**Kick-off: automatic fibre laser welding machine, 2000 W**

Small fabrication shops, technical colleges and laboratories ask our catalogue team for a bench machine that repeats short seams on jigged parts and on round parts, without a robot cell. We plan 200 a year.

**Work**
- Seams anywhere in 450 x 250 mm, from the table surface to 250 mm above it. Speed 120 mm/s level and 90 mm/s upright, repeating within 0.1 mm.
- Seams up to 4 mm wide, to bridge poor fit-up.
- Jigs up to 1000 x 500 mm and 100 kg, loaded from the front, on M6 threads at 50 mm pitch. Work surface 650 to 850 mm above the floor.
- Round parts up to 10 kg, turned at 30 rpm about an axis set anywhere from upright to level. Customers own 125 mm three-jaw chucks (95 mm register, three M8 on 108 mm).
- The operator watches the seam on screen. The main monitor is 21.5 inch, VESA 100.

**Given equipment**
The laser source measures 686 x 414 x 158 mm and weighs 55 kg. Its 10 m fibre is 8 mm thick and must not bend below 160 mm radius. It needs water cooling.

**Site**
- An interlocked laser room at 10 to 35 °C, with spatter and grinding dust. Opening the door or pressing stop must cut laser and motion, with no restart by itself. Electrics to IEC 60204-1.
- A 380 V three-phase, 32 A outlet; argon and compressed air are available.
- Floor space 2.2 m wide by 1.7 m deep, everything included and opened. Height 2.5 m.
- At most 350 kg without the cooler. Two people push it into place, then level it.
- Single-shift use. Protective glass is changed without realigning the optics, and greasing needs no covers off.

We have sheet-metal, welding, machining and coating shops, and regular suppliers of castings, mouldings, forgings, profiles, circuit boards and automation parts.

# The design

**Keeping the jig still**

The loads are modest but far apart. I allow 8 kg for the welding head, and it must reach over a jig 500 mm deep. The worst case is a crash: the head is driven into the work while its lever is longest.

A moving table is the first option. At the brief's limits it must drive a 100 kg jig, where a moving head and its slides come to about 42 kg, and it sweeps 1000 + 450 = 1450 mm in front of the operator. A bridge over the table keeps the jig still, but its legs close the sides and it needs two matched drives. I choose three stacked stages at the back of the table, with an arm reaching forward. The front stays open, and the price is overhang.

X lies on the table and carries Y. Y carries a column, and Z runs up the column's front. The arm is an 80 x 80 slotted profile, 404 mm long.

**What drives and holds the head**

A belt on a 20-tooth, 5 mm pitch pulley moves 100 mm a turn, so 0.1 mm is only 0.36° of motor. A 10 mm lead screw makes it 3.6°. I take 16 mm preloaded ball screws, lead 10 on X and Y and lead 5 on Z. They need 720 rpm at 120 mm/s and 1080 rpm at 90 mm/s.

A 400 W servo gives 1.27 N m. At 90 % efficiency that is 2π x 0.9 x 1.27 / 0.010 = 718 N on X and Y, and 1436 N on Z. X moves about 42 kg, so braking at 1.8 m/s² takes 76 N. The drives trip at 0.6 N m, which limits a crash to 340 N on X and Y and 680 N on Z. A ball screw runs back under load, so the Z motor has a brake.

In a Z crash, 680 N acts 557 mm from the column's middle, or 379 N m. The 140 x 15 mm aluminium plate alone, less its two 6.6 mm screw holes, would see 379 000 / 4755 = 80 MPa. A 20 mm gusset stiffens its lower half.

X uses size 20 rails, Y and Z size 15. Y and Z share every made stage piece. Limit sensors switch 6 mm before the rubber buffers, and stopping from 120 mm/s takes 4 mm.

At 200 machines the stage bases and covers deserve their own extruded sections. Milling the X base from solid would remove about 70 % of the block. Only rail seats, ends and holes are then machined. Carriages, end caps and plates are milled 6061; 5 mm dowels locate the stages, the column and the head.

**A straight head that can widen the seam**

Scanning mirrors would fold the beam and make the head bulky. I use two glass wedges in hollow motors instead. Each 0.65° wedge bends the beam 0.45 x 0.65 = 0.29°, or 1.28 mm at 250 mm focal length. Together they draw a circle up to 5.1 mm across; opposed, they leave the spot on the axis. The beam stays straight, and the head's body stays 60 mm square.

The 250 mm lens leaves 247 - 30.5 - 41 = 175.5 mm between the air knife and the work, room for jaws and a gas nozzle. The knife blows spatter aside. Two protective windows sit in screwed drawers that fit one way up only. A splitter sends the image to a camera and an 8 inch monitor above the main screen.

**The fibre decides the mast**

The cables to Y, Z and the lamp run in three drag chains of 60 mm bend radius. The fibre cannot: a chain of 160 mm radius would stand 358 mm high. It goes in a 30 mm sleeve with water, air, gas and signal lines, over an arch on a mast. The arch floor has a 155 mm inner radius. A fibre lying right on it bends at 155 + 1.5 + 4 = 160.5 mm. The mast is three nested steel tubes, welded.

**Turning round parts**

A 10 kg part with its centre 50 mm off a level axis needs 98 x 0.05 = 4.9 N m. A 1.2 N m stepper with a 10:1 gearbox gives about 10 N m. The spindle runs in two 7005 angular contact bearings, in a housing hung on trunnions. One M8 screw in a curved slot sets the tilt. At 12 kN and a friction of 0.2 it holds 12 000 x 0.2 x 0.032 = 77 N m, against about 23 from chuck and part.

**Table and cabinet**

The table is 12 mm aluminium, 1230 x 870 mm, with its top at 730 mm. Its grid threads are blind, so neither beam nor spatter gets through them. Four go through for the rotary unit's screws, and need short plugs when that unit is off. It rests on 14 steel pads, milled to one level after the frame is welded. The frame is 40 x 40 x 2 mm tube. Skins are 1.5 mm sheet, cut by laser, bent and powder coated; this suits the volume without press tools. Open vents would let spatter and grinding dust reach the drives, so bought filters cover them: glass-fibre mat behind steel gauze, changed from outside. The fans blow inward, so that the gaps round the posts let air out rather than dust in.

The source lies on the cabinet floor, with the electrical plate behind it. Source, two-circuit cooler, drives, rails, screws, chuck, optics and switchgear are bought. One cooling circuit serves the source, the other the fibre plug and head. Stop button and door switch open a two-channel safety relay, which drops the drives' contactor and the laser interlock. Only a reset button closes it again.

Assembly runs from the coated cabinet to source, electrical plate and table, then X, Y and Z, head, rotary unit, mast and screens. Cables and hoses follow, then the rear covers and their filters.

**Check against the brief**

- Working range: met. Between limits it is 500 x 308 x 308 mm, with the focus from 3 mm below the table top to 305 mm above.
- Speeds: met, as 720 and 1080 rpm are well below the 3000 rpm at which 1.27 N m makes 400 W. Repeatability of 0.1 mm: to be tested, because the arm and the Y stage behind its saddle both overhang.
- Seam width: met, 5.1 mm.
- Jigs: size met, with 590 mm free in front of X once the rotary unit is unbolted. The monitor hangs 90 mm above the table from 405 mm right of centre, so a tall full-width jig must sit to the left. Strength for 100 kg is met. At the front edge the pads are up to 634 mm apart; 1000 N there on a 300 mm strip gives 25 MPa across the grid holes, where 6061-T6 yields at about 240, but about 1.8 mm of sag in the plate alone. The bearer 303 mm behind, a 40 mm tube spanning 1028 mm, sees 1000 x 1028 / 4 / 3550 = 72 MPa, against 235 for S235, and may sag up to 1.5 mm. A jig spreads its weight, but flatness under a heavy one is to be tested.
- M6 grid and table height: met, at 50 mm pitch and 730 mm.
- Round parts: 10 kg, 30 rpm, 0 to 90° and the chuck fit are met. Upright, the jaws stand 297 mm above the table, so tall work needs the head in its upper holes, 50 mm higher; even then the focus reaches only 58 mm above the jaws. Whether that is enough stays open until the buyer names the tallest part; more would need a lower chuck or a longer Z stage. Holding a part when power drops is missed: the rotary axis has no brake, so an unbalanced part can turn. Before release it needs one that closes without power, on the rim of the spindle's flange: under the stepper only 9 mm is free, too little for a motor with a brake. At the rim's 62.5 mm it must hold at least 4.9 / 0.0625 = 78 N; its spring, its bracket on the tilting housing and its wiring are still to be worked out.
- Monitor and seam view: met, with a 21.5 inch screen on VESA 100 holes and the camera's picture above it.
- Fibre radius: met on the arch, 160.5 mm at worst, and as laid in the cabinet, 160 mm with no margin; the spare length must be coiled no tighter. The free loop to the head misses it: it is unguided, and a limp bundle could fall to about 120 mm at the plug with Z at the top. With the head at the left rear, plug and arch end stand 308 mm apart in plan, so the hanging part can fold to 154 mm or less too. No machine should ship until the whole loop has a bend limiter that keeps the fibre at 160 mm or more. Its weight on the plug and its length over the head's whole travel are still to be worked out, and the loop is then to be tested. A later source that asks for 200 mm would need an arch of 195.
- Stop, door and no restart: missed until the rotary axis has its brake. The circuit itself meets them once the room's door switch is wired. That switch's plug comes with empty contacts: a bridged one would let the laser run with the door open, while an empty one keeps the safety relay open until the switch is wired. IEC 60204-1, and 10 to 35 °C with filters slowing the air: to be tested. Spatter and dust: missed, as the stage covers leave slots for the carriages; before release the slots need seals, and how these let the carriages pass without catching or dragging is still to be worked out. The seals and the vents' filters are then to be tested.
- Supply: met. 10.5 kW is 10 500 / (1.73 x 380) = 16 A if shared evenly; a phase that feeds both 230 V circuits carries 10 + 4 + 7 + 1.5 = 22.5 A.
- Source cooling: not shown. The source draws 6.5 kW and sends out 2 kW as light, so up to 4.5 kW goes into the water. The cooler is specified only by the 2.2 kW it draws; its supplier must state what it removes at 35 °C before release.
- Floor space: met, about 1.92 x 1.52 m with the drawer open and Y fully back. Height: met, 2262 mm.
- Mass: met by estimate. Cabinet 106, table 34, source 55, electrics, screens and mast 38, stages and head 55 and rotary unit 12 make 300 kg, to be weighed.
- Moving and levelling: met, with four 120 kg castors and four screw feet.
- Service: met for glass and grease; the nipples are reached with covers on. Single-shift life is to be tested. Replacing the source means first taking out the electrical plate, which I accept for a compact cabinet.

The model doesn't have four things named above yet: the rotary axis's brake, the fibre's bend limiter, the slot seals and the plugs for the table's four through threads.

design.py (build123d, millimetres) builds the pieces and their assembly, and ends with product, the parts list, where each made piece names the folder of its shop programs. Its other words: bodies: what moves as one, the first standing still; joins: how the copies of a body hold; joints: a tree, each at 0 in the pose drawn; stops: copies that meet at the end of a range; couples: gears, screws, belts and cables; cables: drawn only; order: each copy with the way it comes from, and how far; show: about six seconds of the product at work; beside: lies by the product; carries: the load of its use; yearly: how many are made in a year; spec: the ratings, loads, sizes and flows of such a product; drives: what moves each axis; tools: tool points with their payload. Part 1 of 6:

FILE: design.py
"""Automatic fibre laser welding machine, 2000 W: a bench with X, Y and Z stages, a rotary chuck and a chiller."""

from functools import cache
from math import atan2, cos, degrees, hypot, radians, sin, sqrt, tan
from typing import NamedTuple

from build123d import *


# ---------------------------------------------------------------- Sizes: fasteners
PITCH = {3: 0.5, 4: 0.7, 5: 0.8, 6: 1, 8: 1.25, 16: 2}
TAP_DRILL = {3: 2.5, 4: 3.3, 5: 4.2, 6: 5, 8: 6.8}
CLEARANCE = {3: 3.4, 4: 4.5, 5: 5.5, 6: 6.6, 8: 9}
COUNTERBORE = {3: 6.5, 4: 8, 5: 10, 6: 11, 8: 15}
CAP_HEAD = {3: 5.5, 4: 7, 5: 8.5, 6: 10, 8: 13}
CLINCH = {3: (4.2, 6.3, 1.5), 4: (5.4, 7.9, 2), 5: (6.4, 8.7, 2)}  # self-clinching nuts: hole, across, high
RIVET_HOLE, RIVET_HEAD_T = 6.1, 0.5
CAP, BUTTON, SUNK, GRUB = "ISO4762", "ISO7380", "ISO10642", "ISO4026"
LEAD_IN = 0.5
DOWEL, DOWEL_L, DOWEL_OUT = 5, 12, 5  # ISO 2338 pins, and how far they stand out
DOWEL_PRESS, DOWEL_SLIP, DOWEL_DRILL = 4.98, 5.02, 4.9  # the two reamers and their drill
DOWEL_SLOT_L = 7  # a slot of the slip hole's width, for the far one of two pins that stand wide apart
UP, DOWN, LEFT, RIGHT, FORE, AFT = (0, 0, 1), (0, 0, -1), (-1, 0, 0), (1, 0, 0), (0, -1, 0), (0, 1, 0)
CUT = Mode.SUBTRACT

# ---------------------------------------------------------------- Sizes: cabinet
SKIN, HEAVY = 1.5, 3  # the two sheet gauges; each is bent at a radius of one thickness
BRUSHED_EDGE = 0.3  # blanks too large to tumble have all cut edges brushed before bending and coating; they are drawn square
HALF, FRONT, BACK = 615, -480, 370
MIDDLE = (FRONT + BACK) / 2
TABLE_Z, TABLE_T = 730, 12
TABLE_CHAMFER = 0.5  # round its rim, above and below
TOP = TABLE_Z - TABLE_T
SKIN_TOP = TOP - 1  # the table lies on its milled pads alone
BOX_Z, NOSE_Z, NOSE, FACET = 566, 601, 29, 20  # underside of the top box, its nose, its bevelled corners
KNEE_Z, SKIRT_Z, TAPER = 220, 75, 32
LEG_RETURN, PANEL_Y, PANEL_Z, EAR_Z, EAR_X = 65, -425, 110, 78, (430, 456)
TUBE, TUBE_WALL, TUBE_R, FOOT_PLATE_T = 40, 2, 3, 16  # welded frame
PAD_T, PAD_STOCK = 10, 2  # the pads are milled level, drilled and tapped after welding
POST_X, POST_Y = 534, (-433, 323)
BAY = POST_X - TUBE / 2
POST_Z = (SKIRT_Z + FOOT_PLATE_T, TOP - PAD_T)
FLOOR_Z = 152
DECK_Z = FLOOR_Z + HEAVY
BEARER_Y, PAD_X = (-130, 110, 250), (-300, 0, 300)  # two of the bearers lie under the edges of the X stage
LINTEL_TOP, PROP_X = BOX_Z + SKIN + TUBE, -100  # a short post carries the front of the table in the middle of the beam's field
CASTOR_X, CASTOR_Y, CASTOR_PLATE, CASTOR_PLATE_T, CASTOR_PITCH = 465, (-300, 190), 80, 6, 54
CASTOR_Z = FLOOR_Z - TUBE - CASTOR_PLATE_T
VENT, VENT_PITCH, VENT_ROW, VENT_TOPS, VENT_IN, VENT_OUT = 6, 16, 24.6, (485, 289), 206, 452
FRONT_FILTER, FRONT_FILTER_AT, REAR_FILTER, FAN_FILTER, FILTER_T, FILTER_RIM = (276, 350), (332, 325), (290, 130), 132, 6, 8  # the round ones fit between the fans' screws
DOOR_Y, DOOR_W, DOOR_Z, DOOR_GAP, DOOR_LAP = -96, 604, (250, 643), 1, 10
LOCK_Y, LOCK_Z, LOCK_D, LOCK_FLATS = 264, 563, 19, 16
CROSS_Z, CELL, CELL_PITCH, CELL_LEAN = 435, (17, 14), (24, 20), 0.62  # the cross of vents in each side door
SLOPE = degrees(atan2(NOSE, SKIN_TOP - NOSE_Z))
BEVEL = degrees(atan2(NOSE, NOSE_Z - BOX_Z))
FACE_H = hypot(NOSE, SKIN_TOP - NOSE_Z)
WELL_X, WELL, WELL_DEEP = -355, (374, 74), 12
BUTTON_X, START_X, STOP_X, KEY_X, READY_X, BUTTON_HOLE = (-499, -442, -385), -328, -262, -206, -129, 22.3
RESET_X = BUTTON_X[2]  # this button resets the safety relay
DRAWER_X, DRAWER, PULL = 230, (640, 68), (108, 42)
TRAY_W, TRAY_Z, TRAY_H, TRAY_BACK = 480, 632, 42, -200
SLIDE_L, SLIDE_H, SLIDE_T, SLIDE_Y, SLIDE_Z, DRAWER_TRAVEL = 300, 27, 10, -340, 652, 210
RUNNER_T, RUNNER_WEB = 5.1, 2.6  # the back of a slide's runner, and what is left of it under a screw's head
COVER_X, COVER_W, INLET_W, REAR_Z = 310, 400, 216, (FLOOR_Z - TUBE / 2, BOX_Z - TUBE / 2)  # rear covers
FAN_X, FAN_Z, FAN, FAN_PITCH = 250, 642, 120, 105
GRID, GRID_X, GRID_Y = 50, range(-475, 476, 50), range(-450, 51, 50)  # M6 fixture holes
GRID_THREAD, GRID_DRILL = 8, 10  # they are blind, so that neither beam nor spatter gets into the cabinet
GRID_CHAMFER = 0.3  # hands pass over their mouths
SLEEVE_D, SLEEVE_AT, LOOM_AT, SCREEN_LEAD_AT, ROTARY_LEAD_AT = 30, (-578, 343), (-10, 318), (570, 100), (-490, 305)
SLEEVE_HOLE = 46  # the fibre's plug, 40 across its nipples, passes it
CONNECTOR_AT, CONNECTOR_TURN, CONNECTOR = (-452, 42), 135, (70, 22)  # in the lead of the rotary unit

# ---------------------------------------------------------------- Sizes: linear stages (x along the travel, z up from the base)


class Rail(NamedTuple):
    w: float
    h: float
    waist: float
    thread: int
    hole: float
    head: float
    sink: float
    top: float  # from the rail's seat to the top of a block
    block_w: float
    block_l: float
    steel_l: float
    holes: tuple
    deep: float


class Stage(NamedTuple):
    w: float
    h: float
    length: float
    floor: float
    wall_h: float
    deck: float  # top of the carriage under the cover
    rail: Rail
    gauge: float  # from the middle to each rail
    carriage: float
    block_x: float
    wing_x: float
    sink: float  # counterbores of the block screws
    feet: tuple
    dowels: tuple  # they locate the base on what carries it
    buffer: float
    grooves: tuple  # along the outside of the walls
    nut_port: tuple  # the ball nut's grease nipple: along the carriage, and its side


# Rails, screws and bearings under the covers
RAIL_15 = Rail(15, 15, 11, 4, 4.5, 7.5, 5.3, 28, 34, 61.4, 39.4, (26, 26), 5)
RAIL_20 = Rail(20, 17.5, 14.6, 5, 6, 9.5, 8.5, 30, 44, 77.5, 50.5, (36, 32), 6)
WIDE = Stage(170, 97, 760, 14, 66, 76, RAIL_20, 52, 164, 47, 65, 10, (50, 200, 350, 500, 650), (125, 575), 10, (26, 46), (-38, 1))
SLIM = Stage(135, 72, 520, 10, 48, 57, RAIL_15, 42, 104, 32, 40, 5, (70, 135, 200), (54, 222), 16, (12, 31), (-6, -1))
BACK_FEET = (30, 165, 310, 420)  # threads by which a slim stage is bolted from behind
STAGE_WALL, SEAT, SEAT_STOCK, SCREW_H, WING, WING_OUT, WING_UP, SLOT_GAP = 7, 2, 0.5, 24, 13, 5, 3, 1.5
COVER_IN, COVER_T, PORT_IN, PORT_DOWN = 10, 2.5, 32, 6.5
RAIL_PITCH, RAIL_END, RAIL_START, FOOT_Y, FOOT_SINK = 60, 20, 2, 22, 3.5
DATUM = (3, 2.5)  # the shoulder that each rail is pushed against: wide, high
IDLE_CAP_T, MOTOR_CAP_T, DRIVE_END = 14, 12, 64
OVERRUN, FLAG_W = 6, 10  # a limit switches this far before its buffer, which gives 5 more; stopping from 120 mm/s takes 4
WING_DOWEL_X, NIPPLE_DOWN, GREASE_WAY, NUT_WAY_L, NUT_WAY_D = 20, 3.5, 2.8, 69, 4.9
SPOT_FACE_D, SPOT_FACE_R = 10, 19  # where the nut's grease way starts: across, and from the screw's axis
SCREW_D, JOURNAL, JOURNAL_L, STUB, STUB_L, TAIL_L = 16, 12, 27, 10, 12, 11
NUT_D, NUT_L, NUT_FLANGE, NUT_FLATS, NUT_T, NUT_PCD = 28, 47, 48, 40, 10, 38
NUT_NOTCH = NUT_FLANGE + 0.4  # the nut's flange is let into the carriage, out of the buffer's way
LEAD = {"x": 10, "y": 10, "z": 5}
FIXED_D, FIXED_W, FLOAT_D, FLOAT_W, LIP = 28, 16, 26, 8, 4  # a 7001 pair and a 6000
SUPPORT_W, SUPPORT_H, SUPPORT_Y, RETAINER, RETAINER_PITCH = 64, 46, 25, 36, 27
SERVO, SERVO_PILOT, SERVO_PITCH, SERVO_SHAFT, SERVO_FLANGE_T = 60, 50, 49.5, (14, 30), 7  # 60 mm servo flange, M5 on a 70 circle
SERVO_L, BRAKE_SERVO_L, ENCODER_L, COUPLING = 64, 92, 16, (30, 28)
X_START, X_Y, Y_START, Z_START, COLUMN_Y = -450, 180, 42, 960, 300
BEAM_X, BEAM_Y, ARM_Z = 43, -250, 1058
SADDLE_T, SADDLE_L, FOOT_T, FOOT_YS = 12, 184, 18, (245, 395)
COLUMN_W, COLUMN_T, COLUMN_TOP = 140, 15, 1637
GUSSET_T, GUSSET_TOP, GUSSET_Z = 20, 1300, (1000, 1200)
SADDLE_Z = TABLE_Z + WIDE.h + WING_UP
Y_Z = SADDLE_Z + SADDLE_T
FOOT_Z = Y_Z + SLIM.h + WING_UP
COLUMN_Z = FOOT_Z + FOOT_T
CARRIAGE_W = SLIM.w + 2 * WING_OUT
CHAIN_W, CHAIN_H, CHAIN_R, CHAIN_LINK, CHAIN_TONGUE, CHAIN_WALL = 66, 38, 60, 47, 35, 3
CHAIN_RISE = 115  # between the faces that carry its two ends
CHAIN_X, X_CHAIN_Y = 155, 318
WAY_D, TRAY_WAY, BRACKET_WAY = 26, (160, 293), (336, 984)  # holes for the cables
CHAIN_BEND = {"x": 470, "y": 634, "z": 1380}
CHAIN_LINKS = {"x": (8, 5), "y": (6, 5), "z": (7, 6)}  # straight links in the fixed run and in the moving run

# ---------------------------------------------------------------- Sizes: arm and head (z up from the underside of the head's body)
ARM, ARM_PLATE_T, ARM_PLATE_H, HEAD_PLATE_T, HEAD_FLANGE_T = 80, 15, 126, 16, 10
HEAD, HEAD_H, HEAD_Z = 60, 162, 967
ARM_ROOT = COLUMN_Y - SLIM.h - WING_UP - ARM_PLATE_T
ARM_TIP = BEAM_Y + HEAD / 2 + HEAD_FLANGE_T + HEAD_PLATE_T
FLANGE_W, FLANGE_Z, LAMP_X, LAMP_Z, LAMP_PITCH = 100, (22, 153), 72, 117, 48
MOUNT_X, MOUNT_Z, HEAD_DOWEL, HEAD_RISE = 45, 41, (44, 54), 50  # a second set of holes takes the head higher, for tall work in the chuck
WINDOW_Z, SPLITTER_Z, WATER_AT, FITTING_L = (16, 150), 58, (21, 29), 19
BEAM_BORE, WOBBLE_D, LENS_D, LENS_T, RING_D, RING_L, WINDOW_D, WINDOW_T = 24, 44, 30, 5, 32, 8, 25.4, 4  # optics
WOBBLE_Z, WOBBLE_H, WOBBLE_SOCKET_Z, WEDGE_Z, WEDGE_ANGLE = (103, 123), 20, 15.5, 8, 0.65
SLOT, SLOT_DEEP, LID, LID_T, LID_PITCH = (35, 13), 50, (50, 17), 4, 42
SLOT_R, SLOT_PLAY, NOSE_CHAMFER = (5.5, 7), 0.1, 1  # upper and lower corners differ, so a drawer goes in one way up only
RING_Z, SEAT_BORE, SQUEEZE = WINDOW_Z[0] + SLOT[1] / 2, 22, 0.6  # a lens ring is flush with the roof of a slot, and the window's seal presses on it
SPLITTER_D, SPLITTER_T, SPLITTER_CLEAR, BLADE, BLADE_ROOT = 30, 2, 28, (33.6, 4), 12
BARREL_D, BARREL_L, BARREL_FLANGE, BARREL_FLANGE_T, BARREL_PITCH, SOCKET_THREAD = 38, 56, 58, 4, 36, 28
SPIGOT_L = HEAD_H - WINDOW_Z[1] - SLOT[1] / 2
CAMERA_X, CAMERA, CAMERA_Z, ELBOW_W, ELBOW_Z, ELBOW_STEP, SIGHT_D, TUBE_THREAD = -76, 48, (141, 199), 44, (36, 84, 114), 18, 20, 24
MIRROR_RING, MIRROR_GAP = (34, 2.5), 2  # the fold mirror rocks on an O-ring
KNIFE_W, KNIFE_H, AIR_PORT_Z = 50, 41, -12
SLIT, SLIT_X, PLENUM, PLENUM_X, JET_WAY = (24, 0.3), 17.5, 5, 21.5, (34, 8)  # the knife's slit spans the whole beam opening
GAS_SHOULDER, GAS_ELBOW, GAS_WRIST, GAS_HOLDER, GAS_DIP = (-15, 17), (-158, 12, 57), (-131, -4, -37), (-146, -4, -104), 12
HOLDER, NOZZLE_D, NOZZLE_WALL, NOZZLE_X, NOZZLE_DOWN = (28, 20, 28), 6, 1, (-26, 60), 7
RING_THREAD_L, RING_SEAT_T, KEY_SLOT = 5, 3, (2.5, 1.5)
COLLIMATOR, FOCUS, BACK_FOCUS, SILICA = 60, 250, 247, 1.45  # focal lengths; from the focusing lens's flat face to the focus; refractive index
APERTURE, FIBRE_TIP = WINDOW_D - 2, 6.5  # the tip stands one focal length above the collimator

# ---------------------------------------------------------------- Sizes: rotary unit (z up from the tilt axis)
CHUCK_AT, TILT_Z, TILT_RANGE, CHUCK_TURN = (-245, -175), 866, 90, -8
PEDESTAL_W, PEDESTAL_L, PEDESTAL_T, CHEEK_T, CHEEK_Y, CHEEK_TOP = 100, 180, 15, 15, 45, 26
HOUSING, HOUSING_Z, TRUNNION, TRUNNION_L, END_PLAY = 88, (-20, 50), 36, 12, 0.2
CLAMP_R, CLAMP_SLOT, CLAMP_WASHER = 32, 8.2, (8.4, 21, 4)  # an M8 screw in a curved slot sets and limits the tilt
DRAG_SPRING = (8.2, 16, 3.6)  # four disc springs under its head, 5 high when free and flat when it is tight
BEARING_BORE, BEARING_D, BEARING_W, BEARING_Z, SEAL = 25, 47, 12, (2, 28), (40, 52, 7)  # two 7005 bearings and a lip seal
SHOULDER_BORE, BEARING_CAP_D, BEARING_CAP_PITCH, BEARING_CAP_SINK = 41, 76, 46, 8  # the outer rings are clamped between a shoulder and a cap
CHUCK_D, CHUCK_Z, CHUCK_RECESS, CHUCK_PCD, BACK_PLATE_T = 125, (69, 131), 95, 108, 14  # K11-125 chuck
GEARBOX_L, GEARBOX_PILOT, GEARBOX_PITCH, GEARBOX_SHAFT, KEY = 40, 50, 68, 14, 5
STEPPER, STEPPER_L, STEPPER_PITCH, STEPPER_PILOT = 57, 52, 47.14, 38.1  # NEMA 23
SENSOR_Z, GUARD_SCREW = -4, (34, 38)

# ---------------------------------------------------------------- Sizes: mast, screens, chiller
MAST_AT, MAST_FOOT, MAST_FOOT_T, MAST_FOOT_PITCH = (-578, 293), (66, 46), 8, (48, 28)
MAST = ((32, 3.4, TABLE_Z + MAST_FOOT_T, 1227), (25, 2.4, 1127, 1551), (20, 2, 1451, 2221.5))  # diameter, wall, from, to
FIBRE_D, FIBRE_R = 8, 160  # the process fibre and its least bend radius
ARCH_R, ARCH_TURN = 155, -64
ARCH_DEEP, ARCH_W, ARCH_ANGLE = 40, 36, 150
ARCH_Z = MAST[2][3] - sqrt(ARCH_R ** 2 - (MAST[2][0] / 2) ** 2)  # the floor rests on the rim of the upper tube
SLEEVE_R, SLEEVE_TURN = ARCH_R + SLEEVE_D / 2 + 4, -28  # the sleeve's centre line over the arch and into the plug, and its bearing at the plug
POST_AT, POST, POST_TOP, POST_FOOT, POST_FOOT_T, POST_FOOT_PITCH = (553, 22), 60, 1238, 90, 20, 74
SCREEN_AT, SCREEN_TURN, SCREEN, SCREEN_DEEP, VESA, SCREEN_ARM_T = (655, -114, 976), -12, (512, 311), 45, 100, 5
VIEWER, VIEWER_UP, VIEWER_DEEP, VIEWER_VESA = (203, 165), 272, 58, 75
CHILLER_AT, CHILLER_TURN, CHILLER, CHILLER_Z, GUARD_D, GUARD_H = (937, -217), -3, (455, 470), (55, 754), 335, 55
CHILLER_LID, CHILLER_POST = 28, 22  # its seams

# ---------------------------------------------------------------- Sizes: electrical bay
SOURCE, SOURCE_AT, COMPUTER, COMPUTER_AT = (686, 414, 158), (-50, -180), (150, 300, 110), (410, -200)
PLATE_Y, PLATE_W, PLATE_TOP, PLATE_FLANGE = 110, 900, 515, 40
UPPER_ROW, DUCT_Z, LOWER_ROW = 425, 318, 235
DRIVE_X, DRIVE, DRIVER_X, DRIVER = (-380, -310, -240), (45, 140, 150), -160, (34, 100, 76)
SUPPLY_48_X, SUPPLY_48, SUPPLY_24_X, SUPPLY_24, FILTER_X, FILTER = -30, (159, 97, 30), 220, (215, 115, 30), 385, (50, 100, 45)
WOBBLE_DRIVER_X, WOBBLE_DRIVER = 81, (28, 100, 76)
DUCT, DIN_X, DIN_L, AIR_VALVE_X, VALVE_X, VALVE = (860, 30, 50), -215, 420, 325, 385, (30, 56, 40)
BREAKER_X, CONTROL_BREAKER_X, CONTACTOR_X, RELAY_X, TERMINAL_X = (-370, -315), (-270, -233), -180, -135, -75
BOARD, BOARD_T, BOARD_X, BOARD_PITCH, STANDOFF = (200, 100), 1.6, 170, (190, 90), 10
PLUG_AT, PLUG_D, EARTH_AT = (-260, 480), 66, (-75, 290)
ISOLATOR_AT, MAINS_AT, CHILLER_LEAD_AT, WATER_X, WATER_Z, GAS_AT = (-40, 450), (-60, 300), (-10, 300), (20, 70), 190, (70, 300)
OPTICS_Z, AIR_AT, ALARM_AT, DOOR_SWITCH_AT = 245, (70, 350), (70, 490), (25, 490)


# ================================================================ Modelling helpers
LOW = (Align.CENTER, Align.CENTER, Align.MIN)
HIGH = (Align.CENTER, Align.CENTER, Align.MAX)


def both(size, about=0):
    return (about - size, about + size)


def frame(origin, x, z):
    return Plane(origin, x_dir=x, z_dir=z).location


def on(way, xs, ys, zs):
    """Places on a face that looks along way; each coordinate is one number or several."""
    many = lambda v: v if hasattr(v, "__iter__") else (v,)
    across = AFT if way in (LEFT, RIGHT) else RIGHT
    return [frame((x, y, z), across, way) for x in many(xs) for y in many(ys) for z in many(zs)]


def within(owner, places):
    """Places of the product as the piece that stands at owner has them."""
    return [owner.inverse() * p for p in places]


def carried(owners, places):
    return [o * p for o in (owners if isinstance(owners, list) else [owners]) for p in places]


def lifted(places, by):
    return [p * Pos(0, 0, by) for p in places]


def facing(places):
    """The same places on the face that lies against theirs."""
    return [p * Rot(180, 0, 0) for p in places]


def block(x, y, z, mode=Mode.ADD):
    with Locations((sum(x) / 2, sum(y) / 2, sum(z) / 2)):
        Box(abs(x[1] - x[0]), abs(y[1] - y[0]), abs(z[1] - z[0]), mode=mode)


def rod(d, z, places=(Location(),), mode=Mode.ADD):
    with Locations(*lifted(places, min(z))):
        Cylinder(d / 2, abs(z[1] - z[0]), align=LOW, mode=mode)


def strut(d, a, b, mode=Mode.ADD):
    way = Vector(b) - Vector(a)
    rod(d, (0, way.length), [Plane(a, z_dir=way).location], mode)


def outline(points, plane=Plane.XY):
    """A face inside corners (x, y) or (x, y, radius)."""
    face = Face(Wire.make_polygon([p[:2] for p in points]))
    for x, y, r in (p for p in points if len(p) == 3):
        face = face.fillet_2d(r, [face.vertices().sort_by_distance((x, y, 0))[0]])
    return plane * (face if face.normal_at().Z > 0 else -face)


def perforated(face, holes):
    """The face with a field of holes."""
    return Face(face.outer_wire(), [*face.inner_wires(), *holes])


def window(x, y, w, h):
    return Wire.make_polygon([(x - w / 2, y - h / 2), (x + w / 2, y - h / 2), (x + w / 2, y + h / 2), (x - w / 2, y + h / 2)])


def mirrored(half):
    """The corners of a section that is symmetric about x = 0, from those of its right half."""
    return [*half, *[(-p[0], *p[1:]) for p in reversed(half)]]


def turned(profile):
    """Revolves corners (diameter, z) about the z axis."""
    revolve(outline([(d / 2, z) for d, z in profile], Plane.XZ), Axis.Z)


def ring(bore, outside, z):
    turned([(bore, z[0]), (outside, z[0]), (outside, z[1]), (bore, z[1])])


def drilled(places, d, depth):
    rod(d, (-depth, 0), places, CUT)


def tapped(places, d, depth):
    """Blind threads, drilled three pitches deeper."""
    drilled(places, d, depth)
    drilled(places, TAP_DRILL[d], depth + 3 * PITCH[d])


def counterbored(places, d, depth, sink):
    drilled(places, CLEARANCE[d], depth)
    drilled(places, COUNTERBORE[d], sink)


def reamed(places, d, through=0):
    """For dowels: through a plate of that thickness, or else blind."""
    depth = through or (DOWEL_L - DOWEL_OUT if d == DOWEL_PRESS else DOWEL_OUT) + 1
    drilled(places, d, depth)
    if not through:
        drilled(places, DOWEL_DRILL, depth + 1)


def bored(places, d, depth):
    """A seat with a lead-in."""
    drilled(places, d, depth)
    with Locations(*places):
        Cone(d / 2, d / 2 + LEAD_IN, LEAD_IN, align=HIGH, mode=CUT)


def setback(angle, t=SKIN):
    """From the sharp outer corner to where the bend begins."""
    return 2 * t * tan(radians(abs(angle)) / 2)


def flange(flat, a, b, angle, shape, t=SKIN):
    """Folds a flange from the edge a-b of the sheet on plane flat; it grows to the left of a-b and turns up by angle.
    shape is its straight length, or its corners between the edge's end and start. Gives the flange's own plane."""
    start, end = flat.from_local_coords(a), flat.from_local_coords(b)
    width = (end - start).length
    root = Plane(start, x_dir=end - start, z_dir=flat.z_dir).location
    pivot = Pos(0, 0, 2 * t if angle > 0 else -t)
    section = outline([(0, 0), (width, 0), (width, t), (0, t)], Plane.XZ)
    add(root * Solid.revolve(section, abs(angle), Axis(pivot.position, RIGHT if angle > 0 else LEFT)))
    leaf = Plane(root * pivot * Rot(angle, 0, 0) * pivot.inverse())
    corners = shape if isinstance(shape, list) else [(width, shape), (0, shape)]
    extrude(outline([(0, 0), (width, 0), *corners], leaf), t)
    return leaf


@cache
def make_screw(kind, d, length):
    with BuildPart() as screw:
        tip = [(d, 0.12 * d - length), (0.76 * d, -length), (0, -length)]
        if kind == CAP:
            turned([(0, d), (0.9 * CAP_HEAD[d], d), (CAP_HEAD[d], 0.9 * d), (CAP_HEAD[d], 0), (d, 0), *tip])
        elif kind == BUTTON:
            head = 10.5 if d == 6 else 1.9 * d
            turned([(0, 0.55 * d), (0.4 * head, 0.55 * d), (0.9 * head, 0.22 * d), (head, 0.08 * d), (head, 0), (d, 0), *tip])
        elif kind == SUNK:
            turned([(0, 0), (2.24 * d, 0), (d, -0.62 * d), *tip])
        else:
            turned([(0, 0), (d, 0), *tip])
        with BuildSketch(Plane.XY.offset({CAP: d, BUTTON: 0.55 * d}.get(kind, 0))):
            RegularPolygon({CAP: 0.4, GRUB: 0.25}.get(kind, 0.31) * d, 6, major_radius=False)
        extrude(amount=-(0.5 if kind == CAP else 0.35) * d, mode=CUT)
    return screw.part


@cache
def make_clinch_nut(d):
    shank, across, high = CLINCH[d]
    with BuildPart() as nut:
        turned([(d, -0.9), (shank, -0.9), (shank, 0), (across, 0), (across, high), (d, high)])
    return nut.part


@cache
def make_dowel():
    with BuildPart() as pin:
        turned([(0, 0), (DOWEL - 1, 0), (DOWEL, LEAD_IN), (DOWEL, DOWEL_L - LEAD_IN), (DOWEL - 1, DOWEL_L), (0, DOWEL_L)])
    return pin.part


PLACES = {}  # where the copies of each piece stand
SCREWS = {}  # the standard, thread and length of each kind of screw
CLINCH_NUTS = {}  # the thread of each kind of clinch nut
DOWELS = []  # the kinds of dowel


def fasten(name, kind, d, length, places):
    SCREWS[name], PLACES[name] = (kind, d, length), places


def dowel(name, places):
    """Pins that are pressed in at these places and stand out."""
    DOWELS.append(name)
    PLACES[name] = lifted(places, DOWEL_OUT - DOWEL_L)


def clinch(name, d, holes, t):
    """Self-clinching nuts on the far face of a sheet."""
    CLINCH_NUTS[name], PLACES[name] = d, [p * Pos(0, 0, -t) * Rot(180, 0, 0) for p in holes]


# ================================================================ Cabinet
HALF_TURN = Pos(0, 2 * MIDDLE) * Rot(0, 0, 180)  # takes the front left corner to the rear right one
FASCIA = frame((0, FRONT - FACET, SKIN_TOP), RIGHT, (0, cos(radians(SLOPE)), -sin(radians(SLOPE))))  # y runs down the face, z inward
FACE_MID = FASCIA * Pos(0, FACE_H / 2)
FACE_OUT = FACE_MID * Rot(180, 0, 0)
BUTTON_FACE = FACE_OUT * Pos(0, 0, -WELL_DEEP)
LEFT_WALL, RIGHT_WALL = frame((-HALF, 0, 0), AFT, RIGHT), frame((HALF, 0, 0), FORE, LEFT)
DOORS = [LEFT_WALL * Pos(DOOR_Y, 0), RIGHT_WALL * Pos(-DOOR_Y, 0)]
LOCKS = carried(DOORS, [frame((side * LOCK_Y, LOCK_Z, 0), (side, 0, 0), DOWN) for side in both(1)])
REAR_Y = POST_Y[1] + TUBE / 2
COVER_Y = REAR_Y + RIVET_HEAD_T
REAR = frame((0, COVER_Y, 0), LEFT, AFT)
APRON = frame((0, BACK, 0), RIGHT, FORE)
PADS = on(UP, both(POST_X), POST_Y, TOP) + on(UP, PAD_X, BEARER_Y, TOP) + on(UP, PROP_X, POST_Y[0], TOP)
CASTORS = [Pos(side * CASTOR_X, y, CASTOR_Z) * Rot(0, 0, 90 - 90 * side) for side in both(1) for y in CASTOR_Y]
CASTOR_HOLES = on(DOWN, both(CASTOR_PITCH / 2), both(CASTOR_PITCH / 2), 0)
COVER_HOLES = both(COVER_W / 2 - 20)
INLET_HOLES = both(INLET_W / 2 - 20)
GLAND_AT, SIGNAL_AT = (MAINS_AT, CHILLER_LEAD_AT), (ALARM_AT, DOOR_SWITCH_AT)
SOURCE_WATER_AT, OPTICS_WATER_AT = ([(x, z) for x in WATER_X] for z in (WATER_Z, OPTICS_Z))
REAR_HOLES = [c + x for c in both(COVER_X) for x in COVER_HOLES] + list(INLET_HOLES)
PANEL_HOLES = on(UP, (*both(WELL[0] / 2 - 7), 0), both(WELL[1] / 2 - 6.5), SKIN)
FANS = on(FORE, both(FAN_X), BACK - SKIN, FAN_Z)
FAN_HOLES = on(DOWN, both(FAN_PITCH / 2), both(FAN_PITCH / 2), 0)
SLIDES = [frame((DRAWER_X + side * (TRAY_W / 2 + SLIDE_T), SLIDE_Y, SLIDE_Z), AFT, (-side, 0, 0)) for side in both(1)]
RUNNER_HOLES, MEMBER_HOLES = on(DOWN, (-110, 130), 0, 0), on(UP, (-130, 90), 0, SLIDE_T)
SOURCE_HOLES = on(UP, both(SOURCE[0] / 2 - 40), both(SOURCE[1] / 2 + 10), 0)
COMPUTER_HOLES = on(UP, both(COMPUTER[0] / 2 + 10), both(COMPUTER[1] / 2 - 12), 0)
PLATE_FEET = on(UP, (*both(400), *both(130)), PLATE_Y - PLATE_FLANGE + 12, DECK_Z)
FLOOR_HOLES = carried(Pos(*SOURCE_AT, DECK_Z), SOURCE_HOLES) + carried(Pos(*COMPUTER_AT, DECK_Z), COMPUTER_HOLES) + PLATE_FEET + on(UP, *EARTH_AT, DECK_Z)


def square_tube(length):
    with BuildSketch() as section:
        RectangleRounded(TUBE, TUBE, TUBE_R)
        RectangleRounded(TUBE - 2 * TUBE_WALL, TUBE - 2 * TUBE_WALL, TUBE_R - TUBE_WALL, mode=CUT)
    extrude(section.sketch, length)


@cache
def make_frame_post():
    with BuildPart() as post:
        square_tube(POST_Z[1] - POST_Z[0])
    return post.part


@cache
def make_front_post():
    with BuildPart() as post:
        square_tube(POST_Z[1] - LINTEL_TOP)
    return post.part


@cache
def make_cross_rail():
    with BuildPart() as rail:
        square_tube(POST_Y[1] - POST_Y[0] - TUBE)
    return rail.part


@cache
def make_long_rail():
    with BuildPart() as rail:
        square_tube(2 * BAY)
    return rail.part


@cache
def make_rear_rail():
    with BuildPart() as rail:
        square_tube(2 * (BAY - SKIN))
        drilled(on(RIGHT, TUBE / 2, 0, [BAY - SKIN + x for x in REAR_HOLES]), RIVET_HOLE, TUBE_WALL)
    return rail.part


def pad(thread, thick):
    with BuildSketch() as shape:
        RectangleRounded(TUBE, TUBE, TUBE_R)
        Circle(thread / 2, mode=CUT)
    extrude(shape.sketch, thick)


@cache
def make_foot_plate():
    with BuildPart() as plate:
        pad(16, FOOT_PLATE_T)
    return plate.part


@cache
def make_table_pad():
    with BuildPart() as plate:
        pad(8, PAD_T)
    return plate.part


@cache
def make_castor_plate():
    with BuildPart() as plate:
        with BuildSketch():
            RectangleRounded(CASTOR_PLATE, CASTOR_PLATE, 5)
        extrude(amount=CASTOR_PLATE_T)
        drilled(CASTOR_HOLES, 6, CASTOR_PLATE_T)
    return plate.part


@cache
def make_floor_pan():
    narrow, wide = BAY - 5, HALF - TAPER + 10
    near, far = POST_Y[0] + TUBE / 2 + 12, POST_Y[1] - TUBE / 2 - 5
    with BuildPart() as pan:
        extrude(outline(mirrored([(narrow, PANEL_Y + SKIN), (narrow, near, 3), (wide, near, 3), (wide, far, 3), (narrow, far, 3), (narrow, REAR_Y - 10)])), HEAVY)
        drilled(within(Pos(0, 0, FLOOR_Z), FLOOR_HOLES), CLINCH[5][0], HEAVY)
    return pan.part


@cache
def make_left_wall():
    knee = degrees(atan2(TAPER, KNEE_Z - SKIRT_Z))
    low, high = KNEE_Z + setback(knee), SKIN_TOP - setback(90)
    with BuildPart() as wall:
        with BuildSketch():
            add(outline([(FRONT, low), (BACK, low), (BACK, high), (FRONT, high), (FRONT - NOSE, NOSE_Z), (FRONT, BOX_Z)]))
            with Locations((DOOR_Y, sum(DOOR_Z) / 2)):
                RectangleRounded(DOOR_W + 2 * DOOR_GAP, DOOR_Z[1] - DOOR_Z[0] + 2 * DOOR_GAP, 4, mode=CUT)
        extrude(amount=SKIN)
        flange(Plane.XY, (BACK, low), (FRONT, low), knee, hypot(TAPER, KNEE_Z - SKIRT_Z) - setback(knee))
        flange(Plane.XY, (FRONT + 3, high), (BACK - 3, high), 90, 9)
    return wall.part


@cache
def make_right_wall():
    with BuildPart() as wall:
        add(mirror(make_left_wall(), Plane.YZ, mode=Mode.PRIVATE))
    return wall.part


@cache
def make_leg_cover():
    inner, outer = BAY - SKIN + setback(90), HALF - SKIN
    with BuildPart() as leg:
        extrude(outline([(inner, SKIRT_Z), (outer - TAPER - 0.1, SKIRT_Z), (outer - 0.1, KNEE_Z), (outer, KNEE_Z + 1), (outer, BOX_Z), (inner, BOX_Z)]), SKIN)
        flange(Plane.XY, (inner, SKIRT_Z), (inner, BOX_Z), 90, LEG_RETURN)
    return leg.part


@cache
def make_mirrored_leg_cover():
    with BuildPart() as leg:
        add(mirror(make_leg_cover(), Plane.YZ, mode=Mode.PRIVATE))
    return leg.part


def facets(flat, x0, x1, y0, y1, lean):
    """The bevelled corners at both ends of a face of the fascia that leans by that angle."""
    skew, deep = -FACET * sin(radians(lean)), FACET * cos(radians(lean))
    angle = degrees(atan2(deep, FACET))
    wide = hypot(FACET, deep) - setback(angle) - SKIN * FACET / deep
    skew *= wide / hypot(FACET, deep)
    flange(flat, (x0, y0), (x0, y1), angle, [(y1 - y0 + skew, wide), (skew, wide)])
    flange(flat, (x1, y1), (x1, y0), angle, [(y1 - y0 - skew, wide), (-skew, wide)])


@cache
def make_fascia():
    half = HALF - FACET - setback(45)
    lid, nose, chin = 90 - SLOPE, SLOPE + BEVEL, 90 - BEVEL
    y0, y1 = setback(lid), FACE_H - setback(nose)
    bevel = hypot(NOSE, NOSE_Z - BOX_Z) - setback(nose) - setback(chin)
    to_post, to_panel = (y - FRONT + FACET - setback(chin) for y in (POST_Y[0] - TUBE / 2 - 1, PANEL_Y + SKIN))
    with BuildPart() as fascia:
        with BuildSketch():
            add(outline(mirrored([(half, y0), (half, y1)])))
            with Locations((WELL_X, FACE_H / 2)):
                RectangleRounded(*WELL, 2, mode=CUT)
            with Locations((DRAWER_X, FACE_H / 2)):
                RectangleRounded(*DRAWER, 2, mode=CUT)
            with Locations((READY_X, FACE_H / 2)):
                Circle(16.2 / 2, mode=CUT)
        extrude(amount=SKIN)
        flange(Plane.XY, (half - 3, y0), (3 - half, y0), lid, 15)
        facets(Plane.XY, -half, half, y0, y1 - 2, SLOPE)
        under = flange(Plane.XY, (-half, y1), (half, y1), nose, bevel)
        facets(under, 0, 2 * half, 2, bevel - 2, -BEVEL)
        notch = half - BAY + 1
        flange(under, (0, bevel), (2 * half, bevel), chin,
               [(2 * half, to_post), (2 * half - notch, to_post), (2 * half - notch, to_panel), (notch, to_panel), (notch, to_post), (0, to_post)])
    return fascia.part


@cache
def make_panel_well():
    x, y = (size / 2 - SKIN for size in WELL)
    corners = [(-x, y), (x, y), (x, -y), (-x, -y)]
    with BuildPart() as well:
        with BuildSketch():
            Rectangle(2 * x, 2 * y)
            RectangleRounded(WELL[0] - 26, WELL[1] - 26, 4, mode=CUT)
        extrude(amount=SKIN)
        for a, b in zip(corners, corners[1:] + corners[:1]):
            step = (Vector(b) - Vector(a)).normalized()
            flange(Plane.XY, Vector(a) + step, Vector(b) - step, 90, WELL_DEEP - SKIN)
        drilled(PANEL_HOLES, CLINCH[3][0], SKIN)
    return well.part


@cache
def make_button_panel():
    with BuildPart() as panel:
        with BuildSketch():
            RectangleRounded(WELL[0] - 4, WELL[1] - 4, 2)
            with Locations(*[(x - WELL_X, 0) for x in (*BUTTON_X, START_X, STOP_X, KEY_X)]):
                Circle(BUTTON_HOLE / 2, mode=CUT)
        extrude(amount=SKIN)
        drilled(PANEL_HOLES, CLEARANCE[3], SKIN)
    return panel.part


@cache
def make_front_panel():
    half = BAY - SKIN - setback(90)
    rows = [(top - k * VENT_ROW, VENT_IN + (VENT_TOPS[0] - top + k * VENT_ROW) * 0.27) for top in VENT_TOPS for k in range(6)]
    dots = [(side * (x + k * VENT_PITCH), z) for z, x in rows for k in range(int((VENT_OUT - 13 - x) // VENT_PITCH) + 1) for side in both(1)]
    holes = [window(x, z, VENT, VENT) for x, z in dots] + [window(x, z, 2 * VENT, VENT) for z, _ in rows for x in both(VENT_OUT)]
    with BuildPart() as panel:
        extrude(perforated(outline(mirrored([(EAR_X[0], PANEL_Z), (EAR_X[1], EAR_Z), (half, EAR_Z), (half, BOX_Z)])), holes), SKIN)
        flange(Plane.XY, (-half, EAR_Z), (-half, BOX_Z), 90, 15)
        flange(Plane.XY, (half, BOX_Z), (half, EAR_Z), 90, 15)
    return panel.part


@cache
def make_rear_apron():
    low, high, half, short = BOX_Z + setback(90), SKIN_TOP - setback(90), HALF - SKIN, POST_X + TUBE / 2 - 4
    with BuildPart() as apron:
        with BuildSketch():
            add(outline(mirrored([(half, low), (half, high)])))
            with Locations(*[(x, FAN_Z) for x in both(FAN_X)]):
                for k in range(-5, 6):  # finger guard of slots over each fan
                    with Locations((0, 10 * k)):
                        SlotOverall(round(2 * (57 ** 2 - (10 * k) ** 2) ** 0.5), 6, mode=CUT)
                with GridLocations(FAN_PITCH, FAN_PITCH, 2, 2):
                    Circle(CLEARANCE[4] / 2, mode=CUT)
        extrude(amount=SKIN)
        flange(Plane.XY, (-short, high), (short, high), 90, 15)
        flange(Plane.XY, (short, low), (-short, low), 90, BACK - REAR_Y - setback(90))
    return apron.part


def rear_sheet(width, holes):
    with BuildSketch() as shape:
        with Locations((0, sum(REAR_Z) / 2)):
            RectangleRounded(width, REAR_Z[1] - REAR_Z[0] + 30, 5)
    extrude(shape.sketch, SKIN)
    drilled(on(UP, holes, REAR_Z, SKIN), CLEARANCE[4], SKIN)


@cache
def make_rear_cover():
    with BuildPart() as cover:
        rear_sheet(COVER_W, COVER_HOLES)
        with BuildSketch():
            with Locations((0, 250)):
                with GridLocations(70, 14, 4, 8):
                    SlotOverall(56, 6)
        extrude(amount=SKIN, mode=CUT)
    return cover.part


@cache
def make_inlet_panel():
    with BuildPart() as panel:
        rear_sheet(INLET_W, INLET_HOLES)
        for d, spots in ((BUTTON_HOLE, [ISOLATOR_AT]), (25.3, GLAND_AT), (26.5, SOURCE_WATER_AT), (14.3, [GAS_AT, AIR_AT, *OPTICS_WATER_AT]), (16.2, SIGNAL_AT)):
            drilled([Pos(-x, z, SKIN) for x, z in spots], d, SKIN)
    return panel.part


def lock_holes():
    with BuildSketch() as hole:
        Circle(LOCK_D / 2 + 0.1)
        Rectangle(LOCK_D + 1, LOCK_FLATS + 0.2, mode=Mode.INTERSECT)
    extrude([Pos(y, LOCK_Z) * hole.face() for y in both(LOCK_Y)], SKIN, mode=CUT)


@cache
def make_side_door():
    cells = []
    for sy in both(1):
        for sz in both(1):
            for row, column in ((r, c) for r in range(6) for c in range(6) if not (r in (2, 3) and c == 3)):
                y, z = 30 + column * CELL_PITCH[0] + row * CELL_PITCH[1] * CELL_LEAN, 22 + row * CELL_PITCH[1]
                corners = [(y + a * CELL[0] / 2 + b * CELL[1] / 2 * CELL_LEAN, z + b * CELL[1] / 2) for a, b in ((-1, -1), (1, -1), (1, 1), (-1, 1))]
                cells.append(outline([(sy * a, CROSS_Z + sz * b) for a, b in corners]))
    with BuildPart() as door:
        with BuildSketch():
            with Locations((0, sum(DOOR_Z) / 2)):
                RectangleRounded(DOOR_W, DOOR_Z[1] - DOOR_Z[0], 3)
            add(cells, mode=CUT)
        extrude(amount=SKIN)
        lock_holes()
    return door.part


@cache
def make_door_backing():
    half, low = DOOR_W / 2 - DOOR_LAP - 2, DOOR_Z[0] - 3
    with BuildPart() as backing:
        extrude(outline(mirrored([(half, low), (half, LOCK_Z + 30, 5)])), SKIN)
        lock_holes()
        flange(Plane.XY, (half, low), (-half, low), 35, 10)  # the lip that hooks behind the wall
    return backing.part


@cache
def make_door_stop():
    with BuildPart() as stop:
        with BuildSketch():
            RectangleRounded(3 * DOOR_LAP, DOOR_Z[1] - DOOR_Z[0], 2)
        extrude(amount=SKIN)
    return stop.part


@cache
def make_cam_lock():
    with BuildPart() as lock:
        rod(LOCK_D, (-16, 0))
        block(both(LOCK_D), both(LOCK_FLATS / 2), (-16, 0), Mode.INTERSECT)
        turned([(0, 0), (23, 0), (23, 1.5), (19, 3), (0, 3)])
        block(both(0.8), both(4), (0, 3), CUT)
        block(both(4), both(4), (-18, -16))
    return lock.part


@cache
def make_lock_nut():
    with BuildPart() as nut:
        with BuildSketch(Plane.XY.offset(-2 * SKIN)):
            RegularPolygon(11, 6, major_radius=False, rotation=30)
            Circle(LOCK_D / 2, mode=CUT)
        extrude(amount=-3)
    return nut.part


@cache
def make_lock_cam():
    grip = -2 * SKIN
    with BuildPart() as cam:
        extrude(outline([(-9, -16), (15, -16), (27, grip), (42, grip), (42, grip - 2), (28, grip - 2), (16, -18), (-9, -18)], Plane.XZ), 8, both=True)
        block(both(4), both(4), (-18, -16), CUT)
    return cam.part


@cache
def make_levelling_foot():
    with BuildPart() as foot:
        turned([(0, 8), (100, 8), (100, 20), (34, 38), (16, 38), (16, 130), (0, 130)])
        with BuildSketch(Plane.XY.offset(38)):
            RegularPolygon(12, 6, major_radius=False)
        extrude(amount=12)
    return foot.part


@cache
def make_foot_pad():
    with BuildPart() as sole:
        rod(96, (0, 8))
    return sole.part


@cache
def make_foot_nut():
    with BuildPart() as nut:
        with BuildSketch():
            RegularPolygon(12, 6, major_radius=False)
            Circle(8, mode=CUT)
        extrude(amount=14.8)
    return nut.part


def castor(height, wheel, tread, plate):
    """A swivel castor that hangs from z = 0."""
    trail, axle = 0.3 * wheel, wheel / 2 - height
    block(both(plate / 2), both(plate / 2), (-3, 0))
    rod(0.68 * plate, (-14, -3))
    fork = outline([(-0.3 * plate, -12), (0.3 * plate, -12), (trail + 9, axle - 8), (trail - 9, axle - 8)], Plane.XZ.offset(tread / 2 + 2))
    extrude([fork, Pos(0, tread + 6.5) * fork], 2.5)
    hub = on(AFT, trail, 0, axle)
    rod(wheel, both(tread / 2), hub)
    rod(10, both(tread / 2 + 8), hub)


@cache
def make_castor():
    with BuildPart() as unit:
        castor(CASTOR_Z - 2, 80, 26, 72)
        drilled(lifted(CASTOR_HOLES, 3), CLEARANCE[6], 3)
    return unit.part


def panel_device(barrel, deep):
    """What a panel switch has behind its bezel: barrel and terminals."""
    rod(barrel, (-deep, 0))
    rod(barrel - 6, (-deep - 8, -deep))


@cache
def make_push_button():
    with BuildPart() as button:
        turned([(0, 0), (29, 0), (29, 6), (26, 8), (22, 8), (22, 6), (20, 6), (20, 9), (0, 10)])
        panel_device(22, 28)
    return button.part


@cache
def make_start_button():
    with BuildPart() as button:
        add(make_push_button())
    return button.part


@cache
def make_stop_button():
    with BuildPart() as button:
        turned([(0, 0), (29, 0), (29, 9), (22, 9), (22, 14), (40, 16), (40, 24), (32, 29), (0, 31)])
        panel_device(22, 28)
    return button.part


@cache
def make_key_switch():
    with BuildPart() as switch:
        turned([(0, 0), (27, 0), (27, 3), (18, 5), (0, 5)])
        block(both(6), both(1.5), (1, 5), CUT)
        panel_device(22, 28)
    return switch.part


@cache
def make_ready_lamp():
    with BuildPart() as lamp:
        turned([(0, 0), (19, 0), (19, 2), (14, 3), (10, 6), (0, 7)])
        panel_device(16, 22)
    return lamp.part


def panel_nut(thread):
    with BuildSketch(Plane.XY.offset(-SKIN)) as shape:
        RegularPolygon(thread / 2 + 2.5, 6, major_radius=False)
        Circle(thread / 2, mode=CUT)
    extrude(shape.sketch, -4)


@cache
def make_button_nut():
    with BuildPart() as nut:
        panel_nut(22)
    return nut.part


@cache
def make_lamp_nut():
    with BuildPart() as nut:
        panel_nut(16)
    return nut.part


def behind_fascia(z):
    """The y of the fascia's inner face at height z."""
    return FRONT - FACET - (SKIN_TOP - z) * tan(radians(SLOPE)) + SKIN / cos(radians(SLOPE))


@cache
def make_drawer_front():
    with BuildPart() as front:
        with BuildSketch():
            RectangleRounded(DRAWER[0] - 4, DRAWER[1] - 4, 2)
            RectangleRounded(PULL[0] - 22, PULL[1] - 12, 2, mode=CUT)
            with Locations(*[(x, 0) for x in both(PULL[0] / 2 - 5.5)]):
                Circle(CLEARANCE[3] / 2, mode=CUT)
        extrude(amount=SKIN)
    return front.part


@cache
def make_drawer_pull():
    with BuildPart() as pull:
        block(both(PULL[0] / 2), both(PULL[1] / 2), (0, 5))
        block(both(PULL[0] / 2 - 12), both(PULL[1] / 2 - 7), (-14, 0))
        block(both(PULL[0] / 2 - 14), (9 - PULL[1] / 2, 3), (-12, 5), CUT)
        drilled(on(DOWN, both(PULL[0] / 2 - 5.5), 0, 0), 3, 4)
    return pull.part


@cache
def make_drawer_tray():
    half, rise = TRAY_W / 2 - setback(90), TRAY_H - setback(90)
    near, far = behind_fascia(TRAY_Z + setback(90)), TRAY_BACK
    lean, long = rise * tan(radians(SLOPE)), far - near - 1
    with BuildPart() as tray:
        extrude(outline(mirrored([(half, near), (half, far)])), SKIN)
        flange(Plane.XY, (-half, near), (-half, far - 1), 90, [(long, rise), (lean, rise)])
        flange(Plane.XY, (half, far - 1), (half, near), 90, [(long - lean, rise), (0, rise)])
        flange(Plane.XY, (1 - half, far), (half - 1, far), 90, 22)
        drilled(within(Pos(DRAWER_X, 0, TRAY_Z), lifted(carried(SLIDES, MEMBER_HOLES), SKIN)), CLEARANCE[4], SKIN)
    return tray.part


@cache
def make_slide_bracket():
    lintel, bearer = LINTEL_TOP - SLIDE_Z, BEARER_Y[0] - TUBE / 2 - SLIDE_Y
    with BuildPart() as bracket:
        extrude(outline([(-140, lintel), (-60, lintel), (-20, -22), (bearer, -22, 3), (bearer, 40), (-140, 40, 3)]), HEAVY)
        drilled(RUNNER_HOLES, 4, HEAVY)
    return bracket.part


@cache
def make_slide_runner():
    with BuildPart() as runner:
        block(both(SLIDE_L / 2), both(SLIDE_H / 2), (0, SLIDE_T - 1))
        extrude(outline(mirrored([(10, RUNNER_T), (10, 7.5), (7.2, 7.5), (7.2, SLIDE_T)]), Plane.YZ.offset(-SLIDE_L / 2)), SLIDE_L - 3, mode=CUT)
        counterbored(lifted(facing(RUNNER_HOLES), RUNNER_T), 4, RUNNER_T, RUNNER_T - RUNNER_WEB)
    return runner.part


@cache
def make_slide_member():
    with BuildPart() as member:
        extrude(outline(mirrored([(9.9, 5.2), (9.9, 7.4), (7, 7.4), (7, SLIDE_T)]), Plane.YZ.offset(-SLIDE_L / 2)), SLIDE_L - 3)
        drilled(MEMBER_HOLES, 4, 4.8)
        drilled(RUNNER_HOLES, 9, SLIDE_T)  # the runner is screwed on through these
    return member.part


@cache
def make_keyboard():
    with BuildPart() as keyboard:
        block(both(220), both(68), (0, 14))
        with Locations((0, 0, 14)):
            with GridLocations(30, 22, 14, 5):
                Box(26, 18, 6, align=LOW)
    return keyboard.part

@cache
def make_cabinet_fan():
    with BuildPart() as fan:
        with BuildSketch():
            RectangleRounded(FAN, FAN, 4)
            Circle(FAN / 2 - 3, mode=CUT)
            Circle(22)
            with PolarLocations(39, 7):
                Rectangle(38, 14, rotation=12)
        extrude(amount=25)
        drilled(FAN_HOLES, 4, 10)
    return fan.part


def vent_filter(w, h):
    """A mat in a frame whose rim stands 1 mm proud."""
    block(both(w / 2), both(h / 2), (0, FILTER_T))
    block(both(w / 2 - FILTER_RIM), both(h / 2 - FILTER_RIM), (FILTER_T - 1, FILTER_T), CUT)


@cache
def make_front_filter():
    with BuildPart() as mat:
        vent_filter(*FRONT_FILTER)
    return mat.part


@cache
def make_rear_filter():
    with BuildPart() as mat:
        vent_filter(*REAR_FILTER)
    return mat.part


@cache
def make_fan_filter():
    with BuildPart() as mat:
        rod(FAN_FILTER, (0, FILTER_T))
        rod(FAN_FILTER - 2 * FILTER_RIM, (FILTER_T - 1, FILTER_T), mode=CUT)
    return mat.part


@cache
def make_rivet_nut():
    with BuildPart() as nut:
        turned([(4.7, RIVET_HEAD_T), (6.9, RIVET_HEAD_T), (6.9, 0), (RIVET_HOLE, 0), (RIVET_HOLE, -9.6), (5.3, -10), (4, -10), (4, -5.5), (4.7, -5.5)])
    return nut.part


@cache
def make_earth_tab():
    with BuildPart() as tab:
        extrude(outline([(-0.4, 0), (10, 0), (10, 0.8), (0.4, 0.8), (0.4, 10), (-0.4, 10)], Plane.XZ), 6.3 / 2, both=True)
    return tab.part


PLACES["Frame post"] = on(UP, both(POST_X), POST_Y, POST_Z[0])
PLACES["Front post"] = on(UP, PROP_X, POST_Y[0], LINTEL_TOP)
PLACES["Cross rail"] = on(AFT, both(POST_X), POST_Y[0] + TUBE / 2, (FLOOR_Z - TUBE / 2, POST_Z[1] - TUBE / 2))
PLACES["Long rail"] = (on(RIGHT, -BAY, CASTOR_Y, FLOOR_Z - TUBE / 2) + on(RIGHT, -BAY, POST_Y[0], LINTEL_TOP - TUBE / 2)
                       + on(RIGHT, -BAY, BEARER_Y, POST_Z[1] - TUBE / 2))
PLACES["Rear rail"] = on(RIGHT, SKIN - BAY, POST_Y[1], REAR_Z)
PLACES["Foot plate"] = on(UP, both(POST_X), POST_Y, SKIRT_Z)
PLACES["Table pad"] = lifted(PADS, -PAD_T)
PLACES["Castor plate"] = CASTORS
PLACES["Floor pan"] = [Pos(0, 0, FLOOR_Z)]
PLACES["Left wall"], PLACES["Right wall"] = [LEFT_WALL], [RIGHT_WALL]
PLACES["Leg cover"] = PLACES["Mirrored leg cover"] = [turn * frame((0, FRONT, 0), LEFT, AFT) for turn in (Location(), HALF_TURN)]
PLACES["Fascia"] = [FASCIA]
PLACES["Panel well"] = [BUTTON_FACE * Pos(WELL_X, 0, -2 * SKIN)]
PLACES["Front panel"] = [frame((0, PANEL_Y, 0), LEFT, AFT)]
PLACES["Rear apron"] = [APRON]
PLACES["Door stop"] = carried(DOORS, on(UP, both(DOOR_W / 2 + DOOR_LAP / 2), sum(DOOR_Z) / 2, SKIN))
PLACES["Slide bracket"] = [frame((DRAWER_X - TRAY_W / 2 - SLIDE_T - HEAVY, SLIDE_Y, SLIDE_Z), AFT, RIGHT), frame((DRAWER_X + TRAY_W / 2 + SLIDE_T, SLIDE_Y, SLIDE_Z), AFT, RIGHT)]
PLACES["Castor"] = CASTORS
fasten("Castor screw", CAP, 6, 10, carried(CASTORS, lifted(CASTOR_HOLES, 3)))
PLACES["Levelling foot"] = PLACES["Foot pad"] = on(UP, both(POST_X), POST_Y, 0)
PLACES["Foot nut"] = on(DOWN, both(POST_X), POST_Y, SKIRT_Z)
PLACES["Button panel"] = [BUTTON_FACE * Pos(WELL_X, 0, -SKIN)]
fasten("Panel screw", BUTTON, 3, 6, carried(PLACES["Button panel"], PANEL_HOLES))
PLACES["Push button"] = [BUTTON_FACE * Pos(x, 0) for x in BUTTON_X]
PLACES["Start button"] = [BUTTON_FACE * Pos(START_X, 0)]
PLACES["Stop button"] = [BUTTON_FACE * Pos(STOP_X, 0)]
PLACES["Key switch"] = [BUTTON_FACE * Pos(KEY_X, 0)]
PLACES["Button nut"] = [BUTTON_FACE * Pos(x, 0) for x in (*BUTTON_X, START_X, STOP_X, KEY_X)]
PLACES["Ready lamp"] = PLACES["Lamp nut"] = [FACE_OUT * Pos(READY_X, 0)]
PLACES["Drawer front"] = [FACE_MID * Pos(DRAWER_X, 0)]
PLACES["Drawer pull"] = [FACE_OUT * Pos(DRAWER_X, 0)]
fasten("Pull screw", BUTTON, 3, 5, carried(PLACES["Drawer pull"], on(DOWN, both(PULL[0] / 2 - 5.5), 0, -SKIN)))
PLACES["Drawer tray"] = [Pos(DRAWER_X, 0, TRAY_Z)]
PLACES["Slide runner"] = PLACES["Slide member"] = SLIDES
fasten("Runner screw", BUTTON, 4, 6, carried(SLIDES, lifted(facing(RUNNER_HOLES), RUNNER_WEB)))
fasten("Tray screw", BUTTON, 4, 6, carried(SLIDES, lifted(MEMBER_HOLES, SKIN)))
PLACES["Keyboard"] = [Pos(DRAWER_X, -410, TRAY_Z + SKIN)]
PLACES["Cabinet fan"] = FANS
fasten("Fan screw", BUTTON, 4, 10, carried(FANS, lifted(FAN_HOLES, SKIN)))
PLACES["Side door"], PLACES["Door backing"] = DOORS, lifted(DOORS, SKIN)
PLACES["Cam lock"] = PLACES["Lock nut"] = PLACES["Lock cam"] = LOCKS
PLACES["Rear cover"] = [REAR * Pos(x, 0) for x in both(COVER_X)]
PLACES["Front filter"] = on(FORE, both(FRONT_FILTER_AT[0]), PANEL_Y, FRONT_FILTER_AT[1])
PLACES["Rear filter"] = carried(PLACES["Rear cover"], [Pos(0, 250, SKIN)])
PLACES["Fan filter"] = on(AFT, both(FAN_X), BACK, FAN_Z)  # the fans blow inward, so that air leaves by every other gap
PLACES["Inlet panel"] = [REAR]
